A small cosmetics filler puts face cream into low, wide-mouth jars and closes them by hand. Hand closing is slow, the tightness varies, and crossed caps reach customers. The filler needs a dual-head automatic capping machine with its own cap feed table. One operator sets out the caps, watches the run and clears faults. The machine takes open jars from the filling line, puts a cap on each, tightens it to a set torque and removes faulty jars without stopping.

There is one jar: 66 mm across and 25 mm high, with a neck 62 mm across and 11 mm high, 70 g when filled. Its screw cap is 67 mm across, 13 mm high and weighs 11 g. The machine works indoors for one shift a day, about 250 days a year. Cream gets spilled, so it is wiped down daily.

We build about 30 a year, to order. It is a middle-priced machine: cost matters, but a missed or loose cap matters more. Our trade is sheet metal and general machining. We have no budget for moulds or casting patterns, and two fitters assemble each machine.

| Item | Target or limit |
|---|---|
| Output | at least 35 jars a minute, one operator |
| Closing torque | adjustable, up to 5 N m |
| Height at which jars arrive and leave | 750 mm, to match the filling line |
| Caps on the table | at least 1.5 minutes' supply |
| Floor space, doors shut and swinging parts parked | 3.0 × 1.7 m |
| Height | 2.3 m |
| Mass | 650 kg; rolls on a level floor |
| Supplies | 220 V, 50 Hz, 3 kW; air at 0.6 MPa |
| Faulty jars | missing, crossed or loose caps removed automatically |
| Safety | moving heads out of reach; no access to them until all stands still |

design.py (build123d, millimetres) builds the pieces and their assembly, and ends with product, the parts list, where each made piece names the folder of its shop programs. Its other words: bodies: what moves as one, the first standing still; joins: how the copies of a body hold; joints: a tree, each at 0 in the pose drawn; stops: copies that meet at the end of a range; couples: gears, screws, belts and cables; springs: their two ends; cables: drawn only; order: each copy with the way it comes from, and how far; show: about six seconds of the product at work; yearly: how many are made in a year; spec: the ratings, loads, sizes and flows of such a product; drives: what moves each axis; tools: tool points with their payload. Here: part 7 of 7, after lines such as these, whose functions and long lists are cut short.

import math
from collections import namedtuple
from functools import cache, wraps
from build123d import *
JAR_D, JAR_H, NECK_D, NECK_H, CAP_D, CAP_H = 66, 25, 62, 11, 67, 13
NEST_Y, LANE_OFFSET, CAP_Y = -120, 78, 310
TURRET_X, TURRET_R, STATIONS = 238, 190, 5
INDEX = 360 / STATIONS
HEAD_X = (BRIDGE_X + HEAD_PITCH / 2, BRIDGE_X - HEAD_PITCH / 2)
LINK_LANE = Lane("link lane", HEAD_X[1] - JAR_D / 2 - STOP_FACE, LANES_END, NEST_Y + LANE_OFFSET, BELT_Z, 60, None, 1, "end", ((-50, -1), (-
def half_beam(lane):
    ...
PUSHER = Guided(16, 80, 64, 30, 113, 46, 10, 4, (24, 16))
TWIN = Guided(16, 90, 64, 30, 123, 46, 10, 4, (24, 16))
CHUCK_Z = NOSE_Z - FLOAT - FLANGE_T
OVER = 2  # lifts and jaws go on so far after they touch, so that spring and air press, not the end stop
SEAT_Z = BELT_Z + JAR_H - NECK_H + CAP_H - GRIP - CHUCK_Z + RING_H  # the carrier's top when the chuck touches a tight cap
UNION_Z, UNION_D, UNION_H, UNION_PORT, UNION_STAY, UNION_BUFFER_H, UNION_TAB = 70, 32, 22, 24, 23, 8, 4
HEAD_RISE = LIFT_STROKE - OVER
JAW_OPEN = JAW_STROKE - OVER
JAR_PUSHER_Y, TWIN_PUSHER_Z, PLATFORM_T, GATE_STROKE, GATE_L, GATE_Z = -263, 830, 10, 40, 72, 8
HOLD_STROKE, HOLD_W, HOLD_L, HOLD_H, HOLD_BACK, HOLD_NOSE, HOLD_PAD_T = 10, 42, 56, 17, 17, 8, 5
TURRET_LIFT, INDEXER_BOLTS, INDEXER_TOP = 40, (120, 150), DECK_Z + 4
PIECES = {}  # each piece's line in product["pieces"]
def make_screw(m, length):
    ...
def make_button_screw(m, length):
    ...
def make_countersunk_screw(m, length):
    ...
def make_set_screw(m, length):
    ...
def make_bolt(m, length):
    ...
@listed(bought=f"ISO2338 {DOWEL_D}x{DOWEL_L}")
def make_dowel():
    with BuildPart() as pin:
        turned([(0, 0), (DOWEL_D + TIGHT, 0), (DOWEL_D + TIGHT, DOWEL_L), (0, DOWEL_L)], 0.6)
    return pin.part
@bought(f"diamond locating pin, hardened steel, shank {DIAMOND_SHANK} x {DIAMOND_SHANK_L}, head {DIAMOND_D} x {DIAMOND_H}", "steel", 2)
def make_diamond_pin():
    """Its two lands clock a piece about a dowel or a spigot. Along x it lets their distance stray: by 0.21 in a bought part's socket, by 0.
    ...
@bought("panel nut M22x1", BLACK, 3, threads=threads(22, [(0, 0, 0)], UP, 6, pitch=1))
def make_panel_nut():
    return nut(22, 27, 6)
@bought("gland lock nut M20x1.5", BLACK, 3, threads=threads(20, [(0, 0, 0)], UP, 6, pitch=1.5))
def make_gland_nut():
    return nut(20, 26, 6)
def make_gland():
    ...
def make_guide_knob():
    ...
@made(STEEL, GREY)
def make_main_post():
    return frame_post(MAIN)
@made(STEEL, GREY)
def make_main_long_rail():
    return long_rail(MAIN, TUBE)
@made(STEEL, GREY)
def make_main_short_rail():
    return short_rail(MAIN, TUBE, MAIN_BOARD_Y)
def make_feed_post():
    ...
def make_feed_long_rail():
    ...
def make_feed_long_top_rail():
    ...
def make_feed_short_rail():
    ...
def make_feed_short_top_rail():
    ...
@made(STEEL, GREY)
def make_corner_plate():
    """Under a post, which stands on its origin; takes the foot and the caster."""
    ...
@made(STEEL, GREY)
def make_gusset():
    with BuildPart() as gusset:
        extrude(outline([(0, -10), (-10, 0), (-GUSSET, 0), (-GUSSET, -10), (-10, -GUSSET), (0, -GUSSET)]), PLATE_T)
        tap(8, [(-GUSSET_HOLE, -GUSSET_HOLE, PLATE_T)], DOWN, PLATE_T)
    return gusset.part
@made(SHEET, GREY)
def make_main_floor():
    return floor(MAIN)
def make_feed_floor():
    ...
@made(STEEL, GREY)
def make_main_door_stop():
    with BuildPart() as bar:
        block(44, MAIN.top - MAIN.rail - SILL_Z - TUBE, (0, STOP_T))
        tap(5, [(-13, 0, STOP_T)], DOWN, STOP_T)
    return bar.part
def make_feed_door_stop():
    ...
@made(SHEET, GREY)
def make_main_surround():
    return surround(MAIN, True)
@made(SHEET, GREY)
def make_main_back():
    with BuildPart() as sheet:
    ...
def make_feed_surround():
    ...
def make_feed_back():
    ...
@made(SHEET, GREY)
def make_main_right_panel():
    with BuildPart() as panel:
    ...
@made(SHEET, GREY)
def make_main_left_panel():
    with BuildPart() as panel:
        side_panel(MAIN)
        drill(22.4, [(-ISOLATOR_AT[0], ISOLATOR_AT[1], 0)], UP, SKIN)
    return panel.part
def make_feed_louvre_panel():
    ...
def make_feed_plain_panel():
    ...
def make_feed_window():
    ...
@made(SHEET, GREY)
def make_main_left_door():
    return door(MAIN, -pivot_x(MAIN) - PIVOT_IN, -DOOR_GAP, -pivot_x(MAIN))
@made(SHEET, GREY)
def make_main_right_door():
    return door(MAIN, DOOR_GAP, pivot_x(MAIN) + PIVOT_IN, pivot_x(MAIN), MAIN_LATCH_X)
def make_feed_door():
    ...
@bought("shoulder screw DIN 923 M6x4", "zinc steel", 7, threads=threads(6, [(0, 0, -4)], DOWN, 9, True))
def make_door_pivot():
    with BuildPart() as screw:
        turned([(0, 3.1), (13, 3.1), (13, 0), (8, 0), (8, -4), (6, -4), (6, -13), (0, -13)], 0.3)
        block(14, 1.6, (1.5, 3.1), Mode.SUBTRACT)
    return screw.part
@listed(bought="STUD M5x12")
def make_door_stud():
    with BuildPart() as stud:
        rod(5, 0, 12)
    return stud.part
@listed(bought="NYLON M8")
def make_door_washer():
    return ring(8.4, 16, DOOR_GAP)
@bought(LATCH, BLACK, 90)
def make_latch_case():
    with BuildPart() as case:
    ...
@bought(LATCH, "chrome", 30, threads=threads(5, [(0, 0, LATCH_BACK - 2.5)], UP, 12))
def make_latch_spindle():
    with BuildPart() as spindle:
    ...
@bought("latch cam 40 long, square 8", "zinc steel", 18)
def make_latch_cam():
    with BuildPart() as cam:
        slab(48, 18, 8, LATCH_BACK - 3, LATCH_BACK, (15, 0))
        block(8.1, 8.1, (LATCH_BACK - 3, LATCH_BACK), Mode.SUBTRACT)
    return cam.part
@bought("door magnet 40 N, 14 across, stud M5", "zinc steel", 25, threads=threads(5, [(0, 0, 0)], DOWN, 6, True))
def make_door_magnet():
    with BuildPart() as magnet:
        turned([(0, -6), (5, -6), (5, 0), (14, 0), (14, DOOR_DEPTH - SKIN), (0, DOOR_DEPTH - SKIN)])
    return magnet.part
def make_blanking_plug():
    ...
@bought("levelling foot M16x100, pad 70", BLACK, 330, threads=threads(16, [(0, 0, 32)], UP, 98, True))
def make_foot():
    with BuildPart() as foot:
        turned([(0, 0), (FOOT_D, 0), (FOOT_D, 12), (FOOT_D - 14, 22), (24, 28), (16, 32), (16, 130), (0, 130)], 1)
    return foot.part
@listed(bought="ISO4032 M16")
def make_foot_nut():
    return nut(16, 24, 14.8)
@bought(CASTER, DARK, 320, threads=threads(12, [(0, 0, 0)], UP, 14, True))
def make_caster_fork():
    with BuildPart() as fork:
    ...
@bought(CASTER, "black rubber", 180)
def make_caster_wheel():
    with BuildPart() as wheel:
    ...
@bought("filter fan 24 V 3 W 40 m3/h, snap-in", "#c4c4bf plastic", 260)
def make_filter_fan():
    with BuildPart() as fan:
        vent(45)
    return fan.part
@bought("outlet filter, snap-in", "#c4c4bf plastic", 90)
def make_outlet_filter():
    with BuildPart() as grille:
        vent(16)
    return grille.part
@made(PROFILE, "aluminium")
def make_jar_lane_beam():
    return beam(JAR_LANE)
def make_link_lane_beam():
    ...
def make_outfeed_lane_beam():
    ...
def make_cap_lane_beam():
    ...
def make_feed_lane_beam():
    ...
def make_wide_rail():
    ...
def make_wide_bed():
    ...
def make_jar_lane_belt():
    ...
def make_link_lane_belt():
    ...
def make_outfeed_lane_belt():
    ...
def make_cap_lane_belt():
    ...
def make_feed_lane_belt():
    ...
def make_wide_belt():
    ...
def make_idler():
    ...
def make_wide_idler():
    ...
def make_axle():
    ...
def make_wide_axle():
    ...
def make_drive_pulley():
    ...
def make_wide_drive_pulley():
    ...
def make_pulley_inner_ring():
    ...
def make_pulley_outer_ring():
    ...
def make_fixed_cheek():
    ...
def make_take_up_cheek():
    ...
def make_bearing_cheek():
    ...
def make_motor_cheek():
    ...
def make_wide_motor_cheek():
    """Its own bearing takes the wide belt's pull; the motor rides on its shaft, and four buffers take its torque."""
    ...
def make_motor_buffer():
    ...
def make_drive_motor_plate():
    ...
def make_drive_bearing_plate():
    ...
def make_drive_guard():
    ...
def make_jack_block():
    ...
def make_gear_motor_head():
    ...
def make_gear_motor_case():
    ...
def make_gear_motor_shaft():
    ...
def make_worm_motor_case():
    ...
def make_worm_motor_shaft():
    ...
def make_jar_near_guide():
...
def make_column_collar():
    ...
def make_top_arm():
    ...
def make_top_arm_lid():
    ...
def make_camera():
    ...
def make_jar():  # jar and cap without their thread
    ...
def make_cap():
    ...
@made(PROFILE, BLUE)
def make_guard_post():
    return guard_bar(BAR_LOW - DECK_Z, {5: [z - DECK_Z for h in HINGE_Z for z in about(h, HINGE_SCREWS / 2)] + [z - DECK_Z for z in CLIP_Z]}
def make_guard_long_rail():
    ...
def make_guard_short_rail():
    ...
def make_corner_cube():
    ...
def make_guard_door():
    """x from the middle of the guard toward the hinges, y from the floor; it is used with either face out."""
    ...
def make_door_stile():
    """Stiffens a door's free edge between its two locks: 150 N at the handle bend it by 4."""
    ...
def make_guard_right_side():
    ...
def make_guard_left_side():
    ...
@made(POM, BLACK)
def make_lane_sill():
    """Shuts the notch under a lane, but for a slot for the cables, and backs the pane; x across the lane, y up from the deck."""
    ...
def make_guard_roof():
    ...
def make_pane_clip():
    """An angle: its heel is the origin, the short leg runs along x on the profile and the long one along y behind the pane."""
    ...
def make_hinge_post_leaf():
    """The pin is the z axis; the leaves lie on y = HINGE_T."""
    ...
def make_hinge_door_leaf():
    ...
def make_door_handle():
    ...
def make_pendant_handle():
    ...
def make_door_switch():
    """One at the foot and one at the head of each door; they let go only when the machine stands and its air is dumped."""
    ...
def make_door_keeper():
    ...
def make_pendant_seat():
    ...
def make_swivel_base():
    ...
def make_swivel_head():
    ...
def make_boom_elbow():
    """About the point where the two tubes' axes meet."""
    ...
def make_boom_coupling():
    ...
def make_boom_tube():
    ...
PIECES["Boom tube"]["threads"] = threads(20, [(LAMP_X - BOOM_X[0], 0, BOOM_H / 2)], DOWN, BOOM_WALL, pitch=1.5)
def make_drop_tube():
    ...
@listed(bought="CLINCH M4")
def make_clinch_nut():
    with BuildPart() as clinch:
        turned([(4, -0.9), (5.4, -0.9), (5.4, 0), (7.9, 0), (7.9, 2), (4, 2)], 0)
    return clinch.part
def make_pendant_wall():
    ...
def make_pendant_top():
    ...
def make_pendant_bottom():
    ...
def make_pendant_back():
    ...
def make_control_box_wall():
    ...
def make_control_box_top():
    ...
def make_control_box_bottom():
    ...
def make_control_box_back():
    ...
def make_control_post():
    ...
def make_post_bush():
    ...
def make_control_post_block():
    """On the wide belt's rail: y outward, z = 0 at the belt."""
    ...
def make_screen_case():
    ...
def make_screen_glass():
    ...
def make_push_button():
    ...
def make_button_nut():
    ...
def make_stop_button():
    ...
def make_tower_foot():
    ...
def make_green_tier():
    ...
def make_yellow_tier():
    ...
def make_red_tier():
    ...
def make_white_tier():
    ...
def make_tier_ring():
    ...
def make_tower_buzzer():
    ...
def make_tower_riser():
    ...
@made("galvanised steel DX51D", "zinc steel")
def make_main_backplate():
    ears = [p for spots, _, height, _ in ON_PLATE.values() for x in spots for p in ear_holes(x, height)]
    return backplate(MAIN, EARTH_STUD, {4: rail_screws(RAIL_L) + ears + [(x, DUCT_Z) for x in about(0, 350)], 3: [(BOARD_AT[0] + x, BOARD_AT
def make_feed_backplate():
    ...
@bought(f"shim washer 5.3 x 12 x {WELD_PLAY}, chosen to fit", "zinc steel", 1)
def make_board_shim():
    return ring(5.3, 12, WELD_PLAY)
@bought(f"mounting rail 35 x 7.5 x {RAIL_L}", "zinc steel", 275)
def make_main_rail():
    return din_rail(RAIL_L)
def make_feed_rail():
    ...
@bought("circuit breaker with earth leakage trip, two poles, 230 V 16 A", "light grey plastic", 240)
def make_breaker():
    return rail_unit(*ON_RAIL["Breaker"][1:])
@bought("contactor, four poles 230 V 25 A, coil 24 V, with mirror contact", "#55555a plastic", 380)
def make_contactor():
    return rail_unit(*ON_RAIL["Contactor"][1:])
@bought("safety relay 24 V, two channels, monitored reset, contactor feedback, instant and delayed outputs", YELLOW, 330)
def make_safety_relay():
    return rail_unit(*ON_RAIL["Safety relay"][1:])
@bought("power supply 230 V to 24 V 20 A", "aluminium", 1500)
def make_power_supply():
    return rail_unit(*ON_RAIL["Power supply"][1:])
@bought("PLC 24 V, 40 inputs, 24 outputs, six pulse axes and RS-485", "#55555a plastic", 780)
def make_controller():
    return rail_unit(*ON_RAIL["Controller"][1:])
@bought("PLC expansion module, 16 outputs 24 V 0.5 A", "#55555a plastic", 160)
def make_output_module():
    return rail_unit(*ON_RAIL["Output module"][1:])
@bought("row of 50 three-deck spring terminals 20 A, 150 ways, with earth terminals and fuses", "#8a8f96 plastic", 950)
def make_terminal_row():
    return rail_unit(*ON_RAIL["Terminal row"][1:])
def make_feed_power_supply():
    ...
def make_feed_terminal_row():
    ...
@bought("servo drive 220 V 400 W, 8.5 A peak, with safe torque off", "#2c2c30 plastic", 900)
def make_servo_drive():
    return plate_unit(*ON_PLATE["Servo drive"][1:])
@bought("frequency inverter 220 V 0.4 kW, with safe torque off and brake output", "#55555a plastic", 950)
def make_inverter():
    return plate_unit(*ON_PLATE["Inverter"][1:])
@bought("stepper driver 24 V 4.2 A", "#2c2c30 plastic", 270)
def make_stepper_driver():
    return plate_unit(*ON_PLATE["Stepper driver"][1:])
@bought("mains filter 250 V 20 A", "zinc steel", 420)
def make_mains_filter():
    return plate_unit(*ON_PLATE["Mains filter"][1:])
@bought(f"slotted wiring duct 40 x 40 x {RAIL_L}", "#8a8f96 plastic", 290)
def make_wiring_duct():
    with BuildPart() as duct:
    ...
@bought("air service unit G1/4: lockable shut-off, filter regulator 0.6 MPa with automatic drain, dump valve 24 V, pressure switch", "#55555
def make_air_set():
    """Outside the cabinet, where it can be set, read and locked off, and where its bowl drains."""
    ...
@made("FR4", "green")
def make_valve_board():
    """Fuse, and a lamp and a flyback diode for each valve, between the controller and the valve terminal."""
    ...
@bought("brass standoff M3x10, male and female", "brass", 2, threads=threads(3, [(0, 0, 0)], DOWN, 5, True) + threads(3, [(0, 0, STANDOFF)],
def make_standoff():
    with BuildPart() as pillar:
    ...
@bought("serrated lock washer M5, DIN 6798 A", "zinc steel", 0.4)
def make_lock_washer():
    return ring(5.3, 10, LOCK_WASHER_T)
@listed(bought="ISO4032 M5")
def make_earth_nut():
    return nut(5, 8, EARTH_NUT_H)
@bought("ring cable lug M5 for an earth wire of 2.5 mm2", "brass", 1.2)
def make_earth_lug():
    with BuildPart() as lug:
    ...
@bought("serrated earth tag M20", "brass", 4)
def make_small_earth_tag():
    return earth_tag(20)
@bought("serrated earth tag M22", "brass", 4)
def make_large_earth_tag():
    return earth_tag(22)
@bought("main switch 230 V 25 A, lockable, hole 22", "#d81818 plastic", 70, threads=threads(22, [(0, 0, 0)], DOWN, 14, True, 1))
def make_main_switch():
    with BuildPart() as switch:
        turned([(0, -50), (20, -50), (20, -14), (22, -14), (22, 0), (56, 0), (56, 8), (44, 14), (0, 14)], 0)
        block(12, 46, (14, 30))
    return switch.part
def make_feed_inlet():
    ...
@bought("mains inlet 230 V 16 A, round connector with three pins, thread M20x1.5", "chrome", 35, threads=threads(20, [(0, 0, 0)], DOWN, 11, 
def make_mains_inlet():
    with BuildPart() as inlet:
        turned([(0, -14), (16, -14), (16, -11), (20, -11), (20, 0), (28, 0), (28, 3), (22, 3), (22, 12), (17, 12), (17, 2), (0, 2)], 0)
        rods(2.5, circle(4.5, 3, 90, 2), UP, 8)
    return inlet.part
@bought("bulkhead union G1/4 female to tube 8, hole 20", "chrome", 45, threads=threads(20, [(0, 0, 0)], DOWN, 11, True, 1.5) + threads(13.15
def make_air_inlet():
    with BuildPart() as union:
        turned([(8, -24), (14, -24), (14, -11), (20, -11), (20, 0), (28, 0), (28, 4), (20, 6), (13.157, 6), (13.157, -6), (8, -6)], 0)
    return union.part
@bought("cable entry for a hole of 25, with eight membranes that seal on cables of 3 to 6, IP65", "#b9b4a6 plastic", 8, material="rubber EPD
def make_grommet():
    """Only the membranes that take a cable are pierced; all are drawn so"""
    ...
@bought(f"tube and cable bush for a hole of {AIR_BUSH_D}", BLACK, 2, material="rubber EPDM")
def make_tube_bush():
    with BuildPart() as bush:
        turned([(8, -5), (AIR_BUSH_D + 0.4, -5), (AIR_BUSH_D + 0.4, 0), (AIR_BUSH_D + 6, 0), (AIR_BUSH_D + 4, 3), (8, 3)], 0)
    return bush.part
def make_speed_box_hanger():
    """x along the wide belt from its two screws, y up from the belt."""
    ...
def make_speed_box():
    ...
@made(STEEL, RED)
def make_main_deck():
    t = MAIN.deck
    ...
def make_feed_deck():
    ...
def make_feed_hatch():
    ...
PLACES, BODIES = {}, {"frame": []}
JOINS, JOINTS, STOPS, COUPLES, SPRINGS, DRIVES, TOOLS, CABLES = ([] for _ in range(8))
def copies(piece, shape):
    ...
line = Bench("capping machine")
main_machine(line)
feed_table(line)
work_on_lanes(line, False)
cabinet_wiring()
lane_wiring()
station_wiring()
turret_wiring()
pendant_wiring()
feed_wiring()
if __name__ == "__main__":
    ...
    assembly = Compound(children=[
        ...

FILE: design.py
        *copies("Fixed cheek", make_fixed_cheek()),  # Fixed cheek
        *copies("Take up cheek", make_take_up_cheek()),  # Take up cheek
        *copies("Drive motor plate", make_drive_motor_plate()),  # Drive motor plate
        *copies("Gear motor head", make_gear_motor_head()),  # Gear motor head
        *copies("Gear motor case", make_gear_motor_case()),  # Gear motor case
        *copies("Gear motor shaft", make_gear_motor_shaft()),  # Gear motor shaft
        *copies("Screw M5x12", make_screw(5, 12)),  # Screw M5x12
        *copies("Drive pulley", make_drive_pulley()),  # Drive pulley
        *copies("Set screw M5x16", make_set_screw(5, 16)),  # Set screw M5x16
        *copies("Button screw M5x20", make_button_screw(5, 20)),  # Button screw M5x20
        *copies("Idler", make_idler()),  # Idler
        *copies("Axle", make_axle()),  # Axle
        *copies("Pulley inner ring", make_pulley_inner_ring()),  # Pulley inner ring
        *copies("Pulley outer ring", make_pulley_outer_ring()),  # Pulley outer ring
        *copies("Button screw M6x20", make_button_screw(6, 20)),  # Button screw M6x20
        *copies("Jar lane belt", make_jar_lane_belt()),  # Jar lane belt
        *copies("Drive bearing plate", make_drive_bearing_plate()),  # Drive bearing plate

        *copies("Disc shelf", make_disc_shelf()),  # Disc shelf
        *copies("Disc motor case", make_disc_motor_case()),  # Disc motor case
        *copies("Disc motor shaft", make_disc_motor_shaft()),  # Disc motor shaft
        *copies("Jack block", make_jack_block()),  # Jack block
        *copies("Bolt M4x35", make_bolt(4, 35)),  # Bolt M4x35
        *copies("Button screw M4x20", make_button_screw(4, 20)),  # Button screw M4x20
        *copies("Set screw M5x20", make_set_screw(5, 20)),  # Set screw M5x20
        *copies("Drive guard", make_drive_guard()),  # Drive guard
        *copies("Button screw M4x10", make_button_screw(4, 10)),  # Button screw M4x10
        *copies("Jar near guide", make_jar_near_guide()),  # Jar near guide
        *copies("Button screw M4x12", make_button_screw(4, 12)),  # Button screw M4x12
        *copies("Barrel sensor", make_barrel_sensor()),  # Barrel sensor
        *copies("Sensor nut", make_sensor_nut()),  # Sensor nut
        *copies("Jar far guide", make_jar_far_guide()),  # Jar far guide
        *copies("Metering disc", make_metering_disc()),  # Metering disc
        *copies("Disc tyre", make_disc_tyre()),  # Disc tyre
        *copies("Set screw M5x10", make_set_screw(5, 10)),  # Set screw M5x10
        *copies("Lane stop", make_lane_stop()),  # Lane stop
        *copies("Screw M4x20", make_screw(4, 20)),  # Screw M4x20
        *copies("Jar lane leg", make_jar_lane_leg()),  # Jar lane leg
        *copies("Button screw M5x12", make_button_screw(5, 12)),  # Button screw M5x12
        *copies("Link lane beam", make_link_lane_beam()),  # Link lane beam
        *copies("Motor cheek", make_motor_cheek()),  # Motor cheek
        *copies("Link lane belt", make_link_lane_belt()),  # Link lane belt
        *copies("Bearing cheek", make_bearing_cheek()),  # Bearing cheek
        *copies("Link near guide", make_link_near_guide()),  # Link near guide
        *copies("Link far guide", make_link_far_guide()),  # Link far guide
        *copies("Gate shelf", make_gate_shelf()),  # Gate shelf
        *copies("Gate body", make_gate_body()),  # Gate body
        *copies("Gate pin", make_gate_pin()),  # Gate pin
        *copies("Screw M3x20", make_screw(3, 20)),  # Screw M3x20
        *copies("Hold back shelf", make_hold_back_shelf()),  # Hold back shelf
        *copies("Hold back body", make_hold_back_body()),  # Hold back body
        *copies("Hold back rods", make_hold_back_rods()),  # Hold back rods
        *copies("Hold back pad", make_hold_back_pad()),  # Hold back pad
        *copies("Outfeed lane beam", make_outfeed_lane_beam()),  # Outfeed lane beam
        *copies("Outfeed lane belt", make_outfeed_lane_belt()),  # Outfeed lane belt
        *copies("Outfeed near guide", make_outfeed_near_guide()),  # Outfeed near guide
        *copies("Outfeed far guide", make_outfeed_far_guide()),  # Outfeed far guide
        *copies("Outfeed end guide", make_outfeed_end_guide()),  # Outfeed end guide
        *copies("Outfeed leg", make_outfeed_leg()),  # Outfeed leg
        *copies("Gallows", make_gallows()),  # Gallows
        *copies("Block sensor", make_block_sensor()),  # Block sensor
        *copies("Screw M3x16", make_screw(3, 16)),  # Screw M3x16
        *copies("Reject shelf", make_reject_shelf()),  # Reject shelf
        *copies("Screw M4x35", make_screw(4, 35)),  # Screw M4x35
        *copies("Reject pad", make_reject_pad()),  # Reject pad
        *copies("Bin floor", make_bin_floor()),  # Bin floor
        *copies("Bin side", make_bin_side()),  # Bin side
        *copies("Cap lane beam", make_cap_lane_beam()),  # Cap lane beam
        *copies("Cap lane belt", make_cap_lane_belt()),  # Cap lane belt
        *copies("Cap near guide", make_cap_near_guide()),  # Cap near guide
        *copies("Cap far guide", make_cap_far_guide()),  # Cap far guide
        *copies("Cap lane leg", make_cap_lane_leg()),  # Cap lane leg
        *copies("Jar pusher arm", make_jar_pusher_arm()),  # Jar pusher arm
        *copies("Jar pusher pad", make_jar_pusher_pad()),  # Jar pusher pad
        *copies("Gripper body", make_gripper_body()),  # Gripper body
        *copies("Gripper finger", make_gripper_finger()),  # Gripper finger
        *copies("Jaw", make_jaw()),  # Jaw
        *copies("Jaw pad", make_jaw_pad()),  # Jaw pad
        *copies("Nest pillar", make_nest_pillar()),  # Nest pillar
        *copies("Nest plate", make_nest_plate()),  # Nest plate
        *copies("Countersunk screw M5x50", make_countersunk_screw(5, 50)),  # Countersunk screw M5x50
        *copies("Jaw flank", make_jaw_flank()),  # Jaw flank
        *copies("Countersunk screw M4x12", make_countersunk_screw(4, 12)),  # Countersunk screw M4x12
        *copies("Jar", make_jar()),  # Jar
        *copies("Cap", make_cap()),  # Cap
        *copies("Jar tunnel", make_jar_tunnel()),  # Jar tunnel
        *copies("Button screw M4x16", make_button_screw(4, 16)),  # Button screw M4x16
        *copies("Cap tunnel", make_cap_tunnel()),  # Cap tunnel
        *copies("Post foot", make_post_foot()),  # Post foot
        *copies("Screw M6x20", make_screw(6, 20)),  # Screw M6x20
        *copies("Pusher platform", make_pusher_platform()),  # Pusher platform
        *copies("Pusher post", make_pusher_post()),  # Pusher post
        *copies("Countersunk screw M8x25", make_countersunk_screw(8, 25)),  # Countersunk screw M8x25
        *copies("Twin pusher body", make_twin_pusher_body()),  # Twin pusher body
        *copies("Twin pusher rods", make_twin_pusher_rods()),  # Twin pusher rods
        *copies("Twin pusher comb", make_twin_pusher_comb()),  # Twin pusher comb
        *copies("Screw M4x16", make_screw(4, 16)),  # Screw M4x16
        *copies("Twin pusher pad", make_twin_pusher_pad()),  # Twin pusher pad
        *copies("Set screw M8x10", make_set_screw(8, 10)),  # Set screw M8x10
        *copies("Bridge plate", make_bridge_plate()),  # Bridge plate
        *copies("Rail hanger", make_rail_hanger()),  # Rail hanger
        *copies("Lift rail", make_lift_rail()),  # Lift rail
        *copies("Lift carriage", make_lift_carriage()),  # Lift carriage
        *copies("Countersunk screw M4x16", make_countersunk_screw(4, 16)),  # Countersunk screw M4x16
        *copies("Head back", make_head_back()),  # Head back
        *copies("Screw M5x16", make_screw(5, 16)),  # Screw M5x16
        *copies("Lift body", make_lift_body()),  # Lift body
        *copies("Lift rods", make_lift_rods()),  # Lift rods
        *copies("Head arm", make_head_arm()),  # Head arm
        *copies("Spindle housing", make_spindle_housing()),  # Spindle housing
        *copies("Spindle inner ring", make_spindle_inner_ring()),  # Spindle inner ring
        *copies("Spindle outer ring", make_spindle_outer_ring()),  # Spindle outer ring
        *copies("Lip seal", make_lip_seal()),  # Lip seal
        *copies("Spindle", make_spindle()),  # Spindle
        *copies("Bearing spacer", make_bearing_spacer()),  # Bearing spacer
        *copies("Spindle nut", make_spindle_nut()),  # Spindle nut
        *copies("Set screw M6x6", make_set_screw(6, 6)),  # Set screw M6x6
        *copies("Union buffer", make_union_buffer()),  # Union buffer
        *copies("Rotary union", make_rotary_union()),  # Rotary union
        *copies("Screw M4x8", make_screw(4, 8)),  # Screw M4x8
        *copies("Long coupling", make_long_coupling()),  # Long coupling
        *copies("Screw M5x20", make_screw(5, 20)),  # Screw M5x20
        *copies("Reducer plate", make_reducer_plate()),  # Reducer plate
        *copies("Reducer case", make_reducer_case()),  # Reducer case
        *copies("Reducer input", make_reducer_input()),  # Reducer input
        *copies("Reducer output", make_reducer_output()),  # Reducer output
        *copies("Servo case", make_servo_case()),  # Servo case
        *copies("Servo rotor", make_servo_rotor()),  # Servo rotor
        *copies("Chuck spring", make_chuck_spring()),  # Chuck spring
        *copies("Chuck", make_chuck()),  # Chuck
        *copies("Stem seal", make_stem_seal()),  # Stem seal
        *copies("Gripper ring", make_gripper_ring()),  # Gripper ring
        *copies("Dog screw", make_dog_screw()),  # Dog screw
        *copies("Bridge post", make_bridge_post()),  # Bridge post
        *copies("Head cover", make_head_cover()),  # Head cover
        *copies("Check stand", make_check_stand()),  # Check stand
        *copies("Regulator", make_regulator()),  # Regulator
        *copies("Deck level", make_deck_level()),  # Deck level
        *copies("Valve gasket", make_valve_gasket()),  # Valve gasket
        *copies("Valve terminal", make_valve_terminal()),  # Valve terminal
        *copies("Screw M5x40", make_screw(5, 40)),  # Screw M5x40
        *copies("Valve cover", make_valve_cover()),  # Valve cover
        *copies("Valve cover top", make_valve_cover_top()),  # Valve cover top
        *copies("Spacer", make_spacer()),  # Spacer
        *copies("Dead plate", make_dead_plate()),  # Dead plate
        *copies("Wheel motor case", make_wheel_motor_case()),  # Wheel motor case
        *copies("Wheel motor shaft", make_wheel_motor_shaft()),  # Wheel motor shaft
        *copies("Countersunk screw M5x20", make_countersunk_screw(5, 20)),  # Countersunk screw M5x20
        *copies("Cap fence", make_cap_fence()),  # Cap fence
        *copies("Wheel hub", make_wheel_hub()),  # Wheel hub
        *copies("Wheel pin", make_wheel_pin()),  # Wheel pin
        *copies("Set screw M5x6", make_set_screw(5, 6)),  # Set screw M5x6
        *copies("Screw M6x110", make_screw(6, 110)),  # Screw M6x110
        *copies("Cap wheel", make_cap_wheel()),  # Cap wheel
        *copies("Wheel clamp", make_wheel_clamp()),  # Wheel clamp
        *copies("Wheel knob", make_wheel_knob()),  # Wheel knob
        *copies("Pocket stand", make_pocket_stand()),  # Pocket stand
        *copies("Turret base", make_turret_base()),  # Turret base
        *copies("Turret seal", make_turret_seal()),  # Turret seal
        *copies("Guide rod", make_guide_rod()),  # Guide rod
        *copies("Screw M8x20", make_screw(8, 20)),  # Screw M8x20
        *copies("Screw M8x25", make_screw(8, 25)),  # Screw M8x25
        *copies("Tool plate", make_tool_plate()),  # Tool plate
        *copies("Guide hub", make_guide_hub()),  # Guide hub
        *copies("Ball bushing", make_ball_bushing()),  # Ball bushing
        *copies("Screw M6x25", make_screw(6, 25)),  # Screw M6x25
        *copies("Turret manifold", make_turret_manifold()),  # Turret manifold
        *copies("Turret distributor", make_turret_distributor()),  # Turret distributor
        *copies("Turret regulator", make_turret_regulator()),  # Turret regulator
        *copies("Short coupling", make_short_coupling()),  # Short coupling
        *copies("Motor spacer", make_motor_spacer()),  # Motor spacer
        *copies("Motor disc", make_motor_disc()),  # Motor disc
        *copies("Placing motor case", make_placing_motor_case()),  # Placing motor case
        *copies("Placing motor shaft", make_placing_motor_shaft()),  # Placing motor shaft
        *copies("Screw M3x10", make_screw(3, 10)),  # Screw M3x10
        *copies("Screw M6x130", make_screw(6, 130)),  # Screw M6x130
        *copies("Turret crown", make_turret_crown()),  # Turret crown
        *copies("Ram body", make_ram_body()),  # Ram body
        *copies("Ram rod", make_ram_rod()),  # Ram rod
        *copies("Screw M5x25", make_screw(5, 25)),  # Screw M5x25
        *copies("Screw M10x30", make_screw(10, 30)),  # Screw M10x30
        *copies("Slip ring rotor", make_slip_ring_rotor()),  # Slip ring rotor
        *copies("Slip ring stator", make_slip_ring_stator()),  # Slip ring stator
        *copies("Column", make_column()),  # Column
        *copies("Stay", make_stay()),  # Stay
        *copies("Column foot", make_column_foot()),  # Column foot
        *copies("Set screw M8x8", make_set_screw(8, 8)),  # Set screw M8x8
        *copies("Set screw M4x6", make_set_screw(4, 6)),  # Set screw M4x6
        *copies("Top arm", make_top_arm()),  # Top arm
        *copies("Column collar", make_column_collar()),  # Column collar
        *copies("Camera", make_camera()),  # Camera
        *copies("Top arm lid", make_top_arm_lid()),  # Top arm lid
        *copies("Guard long rail", make_guard_long_rail()),  # Guard long rail
        *copies("Corner cube", make_corner_cube()),  # Corner cube
        *copies("Guard short rail", make_guard_short_rail()),  # Guard short rail
        *copies("Door switch", make_door_switch()),  # Door switch
        *copies("Screw M4x25", make_screw(4, 25)),  # Screw M4x25
        *copies("Pane clip", make_pane_clip()),  # Pane clip
        *copies("Screw M5x35", make_screw(5, 35)),  # Screw M5x35
        *copies("Guard left side", make_guard_left_side()),  # Guard left side
        *copies("Guard right side", make_guard_right_side()),  # Guard right side
        *copies("Guard roof", make_guard_roof()),  # Guard roof
        *copies("Button screw M5x35", make_button_screw(5, 35)),  # Button screw M5x35
        *copies("Outfeed tunnel", make_outfeed_tunnel()),  # Outfeed tunnel
        *copies("Guard door", make_guard_door()),  # Guard door
        *copies("Door stile", make_door_stile()),  # Door stile
        *copies("Hinge post leaf", make_hinge_post_leaf()),  # Hinge post leaf
        *copies("Hinge door leaf", make_hinge_door_leaf()),  # Hinge door leaf
        *copies("Door handle", make_door_handle()),  # Door handle
        *copies("Button screw M6x16", make_button_screw(6, 16)),  # Button screw M6x16
        *copies("Door keeper", make_door_keeper()),  # Door keeper
        *copies("Pendant seat", make_pendant_seat()),  # Pendant seat
        *copies("Swivel base", make_swivel_base()),  # Swivel base
        *copies("Swivel head", make_swivel_head()),  # Swivel head
        *copies("Countersunk screw M6x40", make_countersunk_screw(6, 40)),  # Countersunk screw M6x40
        *copies("Boom tube", make_boom_tube()),  # Boom tube
        *copies("Boom elbow", make_boom_elbow()),  # Boom elbow
        *copies("Button screw M6x12", make_button_screw(6, 12)),  # Button screw M6x12
        *copies("Drop tube", make_drop_tube()),  # Drop tube
        *copies("Pendant wall", make_pendant_wall()),  # Pendant wall
        *copies("Pendant top", make_pendant_top()),  # Pendant top
        *copies("Pendant bottom", make_pendant_bottom()),  # Pendant bottom
        *copies("Boom coupling", make_boom_coupling()),  # Boom coupling
        *copies("Pendant handle", make_pendant_handle()),  # Pendant handle
        *copies("Stop button", make_stop_button()),  # Stop button
        *copies("Push button", make_push_button()),  # Push button
        *copies("Button nut", make_button_nut()),  # Button nut
        *copies("Screen case", make_screen_case()),  # Screen case
        *copies("Screen glass", make_screen_glass()),  # Screen glass
        *copies("Pendant back", make_pendant_back()),  # Pendant back
        *copies("Tower riser", make_tower_riser()),  # Tower riser
        *copies("Tower foot", make_tower_foot()),  # Tower foot
        *copies("Green tier", make_green_tier()),  # Green tier
        *copies("Tier ring", make_tier_ring()),  # Tier ring
        *copies("Yellow tier", make_yellow_tier()),  # Yellow tier
        *copies("Red tier", make_red_tier()),  # Red tier
        *copies("White tier", make_white_tier()),  # White tier
        *copies("Tower buzzer", make_tower_buzzer()),  # Tower buzzer
        *copies("Feed post", make_feed_post()),  # Feed post
        *copies("Feed long rail", make_feed_long_rail()),  # Feed long rail
        *copies("Feed long top rail", make_feed_long_top_rail()),  # Feed long top rail
        *copies("Feed short rail", make_feed_short_rail()),  # Feed short rail
        *copies("Feed short top rail", make_feed_short_top_rail()),  # Feed short top rail
        *copies("Feed floor", make_feed_floor()),  # Feed floor
        *copies("Feed door stop", make_feed_door_stop()),  # Feed door stop
        *copies("Feed surround", make_feed_surround()),  # Feed surround
        *copies("Feed door", make_feed_door()),  # Feed door
        *copies("Blanking plug", make_blanking_plug()),  # Blanking plug
        *copies("Feed backplate", make_feed_backplate()),  # Feed backplate
        *copies("Feed rail", make_feed_rail()),  # Feed rail
        *copies("Feed power supply", make_feed_power_supply()),  # Feed power supply
        *copies("Feed terminal row", make_feed_terminal_row()),  # Feed terminal row
        *copies("Feed back", make_feed_back()),  # Feed back
        *copies("Feed louvre panel", make_feed_louvre_panel()),  # Feed louvre panel
        *copies("Feed window", make_feed_window()),  # Feed window
        *copies("Feed inlet", make_feed_inlet()),  # Feed inlet
        *copies("Gland", make_gland()),  # Gland
        *copies("Feed plain panel", make_feed_plain_panel()),  # Feed plain panel
        *copies("Feed deck", make_feed_deck()),  # Feed deck
        *copies("Stand foot", make_stand_foot()),  # Stand foot
        *copies("Stand", make_stand()),  # Stand
        *copies("Countersunk screw M8x35", make_countersunk_screw(8, 35)),  # Countersunk screw M8x35
        *copies("Wide stand foot", make_wide_stand_foot()),  # Wide stand foot
        *copies("Countersunk screw M8x45", make_countersunk_screw(8, 45)),  # Countersunk screw M8x45
        *copies("Feed hatch", make_feed_hatch()),  # Feed hatch
        *copies("Wide bed", make_wide_bed()),  # Wide bed
        *copies("Wide rail", make_wide_rail()),  # Wide rail
        *copies("Wide motor cheek", make_wide_motor_cheek()),  # Wide motor cheek
        *copies("Worm motor case", make_worm_motor_case()),  # Worm motor case
        *copies("Worm motor shaft", make_worm_motor_shaft()),  # Worm motor shaft
        *copies("Motor buffer", make_motor_buffer()),  # Motor buffer
        *copies("Wide drive pulley", make_wide_drive_pulley()),  # Wide drive pulley
        *copies("Wide idler", make_wide_idler()),  # Wide idler
        *copies("Wide axle", make_wide_axle()),  # Wide axle
        *copies("Wide belt", make_wide_belt()),  # Wide belt
        *copies("Wide guide", make_wide_guide()),  # Wide guide
        *copies("Speed box hanger", make_speed_box_hanger()),  # Speed box hanger
        *copies("Speed box", make_speed_box()),  # Speed box
        *copies("Control post block", make_control_post_block()),  # Control post block
        *copies("Screw M5x65", make_screw(5, 65)),  # Screw M5x65
        *copies("Control post", make_control_post()),  # Control post
        *copies("Post bush", make_post_bush()),  # Post bush
        *copies("Control box wall", make_control_box_wall()),  # Control box wall
        *copies("Control box top", make_control_box_top()),  # Control box top
        *copies("Control box bottom", make_control_box_bottom()),  # Control box bottom
        *copies("Screw M6x16", make_screw(6, 16)),  # Screw M6x16
        *copies("Control box back", make_control_box_back()),  # Control box back
        *copies("Feed lane beam", make_feed_lane_beam()),  # Feed lane beam
        *copies("Feed lane belt", make_feed_lane_belt()),  # Feed lane belt
        *copies("Feed near guide", make_feed_near_guide()),  # Feed near guide
        *copies("Guide knob", make_guide_knob()),  # Guide knob
        *copies("Feed far guide", make_feed_far_guide()),  # Feed far guide
        *copies("Clearing shelf", make_clearing_shelf()),  # Clearing shelf
        *copies("Clearing motor case", make_clearing_motor_case()),  # Clearing motor case
        *copies("Clearing motor shaft", make_clearing_motor_shaft()),  # Clearing motor shaft
        *copies("Button screw M3x6", make_button_screw(3, 6)),  # Button screw M3x6
        *copies("Clearing wheel", make_clearing_wheel()),  # Clearing wheel
        *copies("Set screw M4x8", make_set_screw(4, 8)),  # Set screw M4x8
        *copies("Transfer plate", make_transfer_plate()),  # Transfer plate
        *copies("Button screw M5x8", make_button_screw(5, 8)),  # Button screw M5x8
    ])

BELTS = ("wide belt", "feed lane", "cap lane", "jar lane", "link lane", "outfeed lane", "jar lane disc", "cap lane disc", "clearing wheel")
HOLD_GRIP = HOLD_BACK - HOLD_NOSE - HOLD_PAD_T + 2 * half_beam(LINK_LANE) - JAR_D  # its pad on a jar that lies against the near guide
LINK_STANDS = (4, 5)  # the steps in which jars are pushed across the link lane
JAWS = [f"{nest_} {hand} jaw" for nest_ in ("placing nest", "nest 1", "nest 2") for hand in ("left", "right")]


def beat(count, seconds, moves):
    """One step of the work cycle, with the belts running on; only the link lane stops for its pushers."""
    link = count - sum(step <= count for step in LINK_STANDS)
    return {"move": {**dict.fromkeys(BELTS, 180 * count), "link lane": 180 * link, **moves}, "seconds": seconds}


def heads(part, value):
    return {f"head {k} {part}": value for k in (1, 2)}


def press(down):
    """Both heads on their caps, with their chucks pushed back against the springs, or raised."""
    return {**heads("lift", -OVER if down else HEAD_RISE), **heads("spindle chuck", OVER * down)}


def place(k, down):
    """Head k sets its cap on the jar, while the third one on from it takes the next cap."""
    return {"turret lift": -TURRET_LIFT * down, **{f"placing spindle {n} chuck": OVER * down for n in (k, (k + 2) % STATIONS + 1)}}


SHOW = [
    beat(1, 1, {"turret": -INDEX / 2, "cap wheel": 90, **press(True), **heads("spindle", 720), "hold back": HOLD_GRIP}),
    beat(2, 0.7, {**place(5, True), **press(False), "gate": GATE_STROKE, "hold back": 0}),
    beat(3, 0.7, {"placing spindle 5": 360, **dict.fromkeys(JAWS[2:], JAW_OPEN), "hold back": HOLD_GRIP}),
    beat(4, 0.7, {**place(5, False), **dict.fromkeys(JAWS[:2], JAW_OPEN), "twin pusher": TWIN.stroke}),
    beat(5, 1, {"turret": -1.5 * INDEX, "cap wheel": 180, "jar pusher": PUSHER.stroke, "twin pusher": 0, "reject pusher": PUSHER.stroke}),
    beat(6, 0.6, {"jar pusher": 0, "reject pusher": 0, **dict.fromkeys(JAWS, 0), "gate": 0, "hold back": 0}),
    beat(7, 0.7, {**place(1, True), **press(True)}),
    beat(8, 1, {"placing spindle 1": 360, **heads("spindle", 1440)}),
    beat(9, 0.6, {**place(1, False), **press(False)}),
]

product = {
    "name": "Dual-head automatic capping machine",
    "yearly": 30,

    "pieces": {name: PIECES[name] for name in PLACES},
    "bodies": BODIES,
    "joins": JOINS,
    "joints": JOINTS,
    "stops": STOPS,
    "couples": COUPLES,
    "springs": SPRINGS,
    "drives": DRIVES,
    "tools": TOOLS,
    # 220 V 16 A: inlet, main switch, breaker, filter. From there to the 24 V supply, and through two poles of both contactors, in series, to both servo drives
    #   (400 W, 8.5 A peak; an orange motor lead and a green encoder lead each) and the inverter (0.4 kW; the indexer's motor and its spring-applied brake).
    # Earth: from the inlet to the terminal row, and from there to the backplate, the deck, each door and each panel that carries a mains part.
    # 24 V 20 A, on the fused terminal row: controller, screen, camera, fan, tower light, sensors and door locks (3.3 A); through the contactors' other two poles
    #   (15.3 A) to four belt motors with their own drivers (1.7 A each), three stepper drivers (both discs, the cap wheel; 1 A each), the valve board
    #   (ten valves, 0.5 A), the dump valve, and by the slip ring to the turret's distributor (five placing motors with drivers and the valve island on a bus; 5 A).
    # Safety relay: both stop buttons and the eight door switches in two channels, both mirror contacts, and the pendant's fourth button as its reset. At once it gives
    #   safe torque off to the servo drives and the inverter, whose brake falls in; then it drops all three contactors, which dumps the air. The doors unlock after that.
    # Feed table, 220 V 16 A inlet, breaker, 24 V 6 A supply, contactor: feed lane motor, clearing wheel (0.2 A) and, by its speed control, the wide belt's motor
    #   (1.7 A each); its contactor's coil, its sensor, its buttons and its tower light reach the main cabinet by the link cable.
    # Air 0.6 MPa: inlet, service unit, valve terminal. Nine valves work two lifts, the placing nest, both tightening nests together, three pushers, the gate and the
    #   hold back; the tenth feeds both tightening chucks, by the regulator, the rotary unions and the hollow spindles. One tube goes up the column to the turret's
    #   valve island, which works the ram and, by its own regulator and five more unions, the placing chucks.
    "cables": CABLES,
    "order": line.steps,
    "show": SHOW,
    "spec": {
        "grams": 510000,
        "size": [2694, 1518, 2055],  # with the feed table and the tower light
        "volts": 220,
        "watts": 3000,
        "flows": [{"of": "air", "bar": 6, "in": [x - UNION_PORT + 2, NEST_Y, SEAT_Z + UNION_Z], "out": [x, NEST_Y, SEAT_Z + CHUCK_Z - 8], "bore": 2} for x in HEAD_X],
        "loads": [{"joint": f"head {k} spindle", "newton_metres": 5} for k in (1, 2)],
    },
}
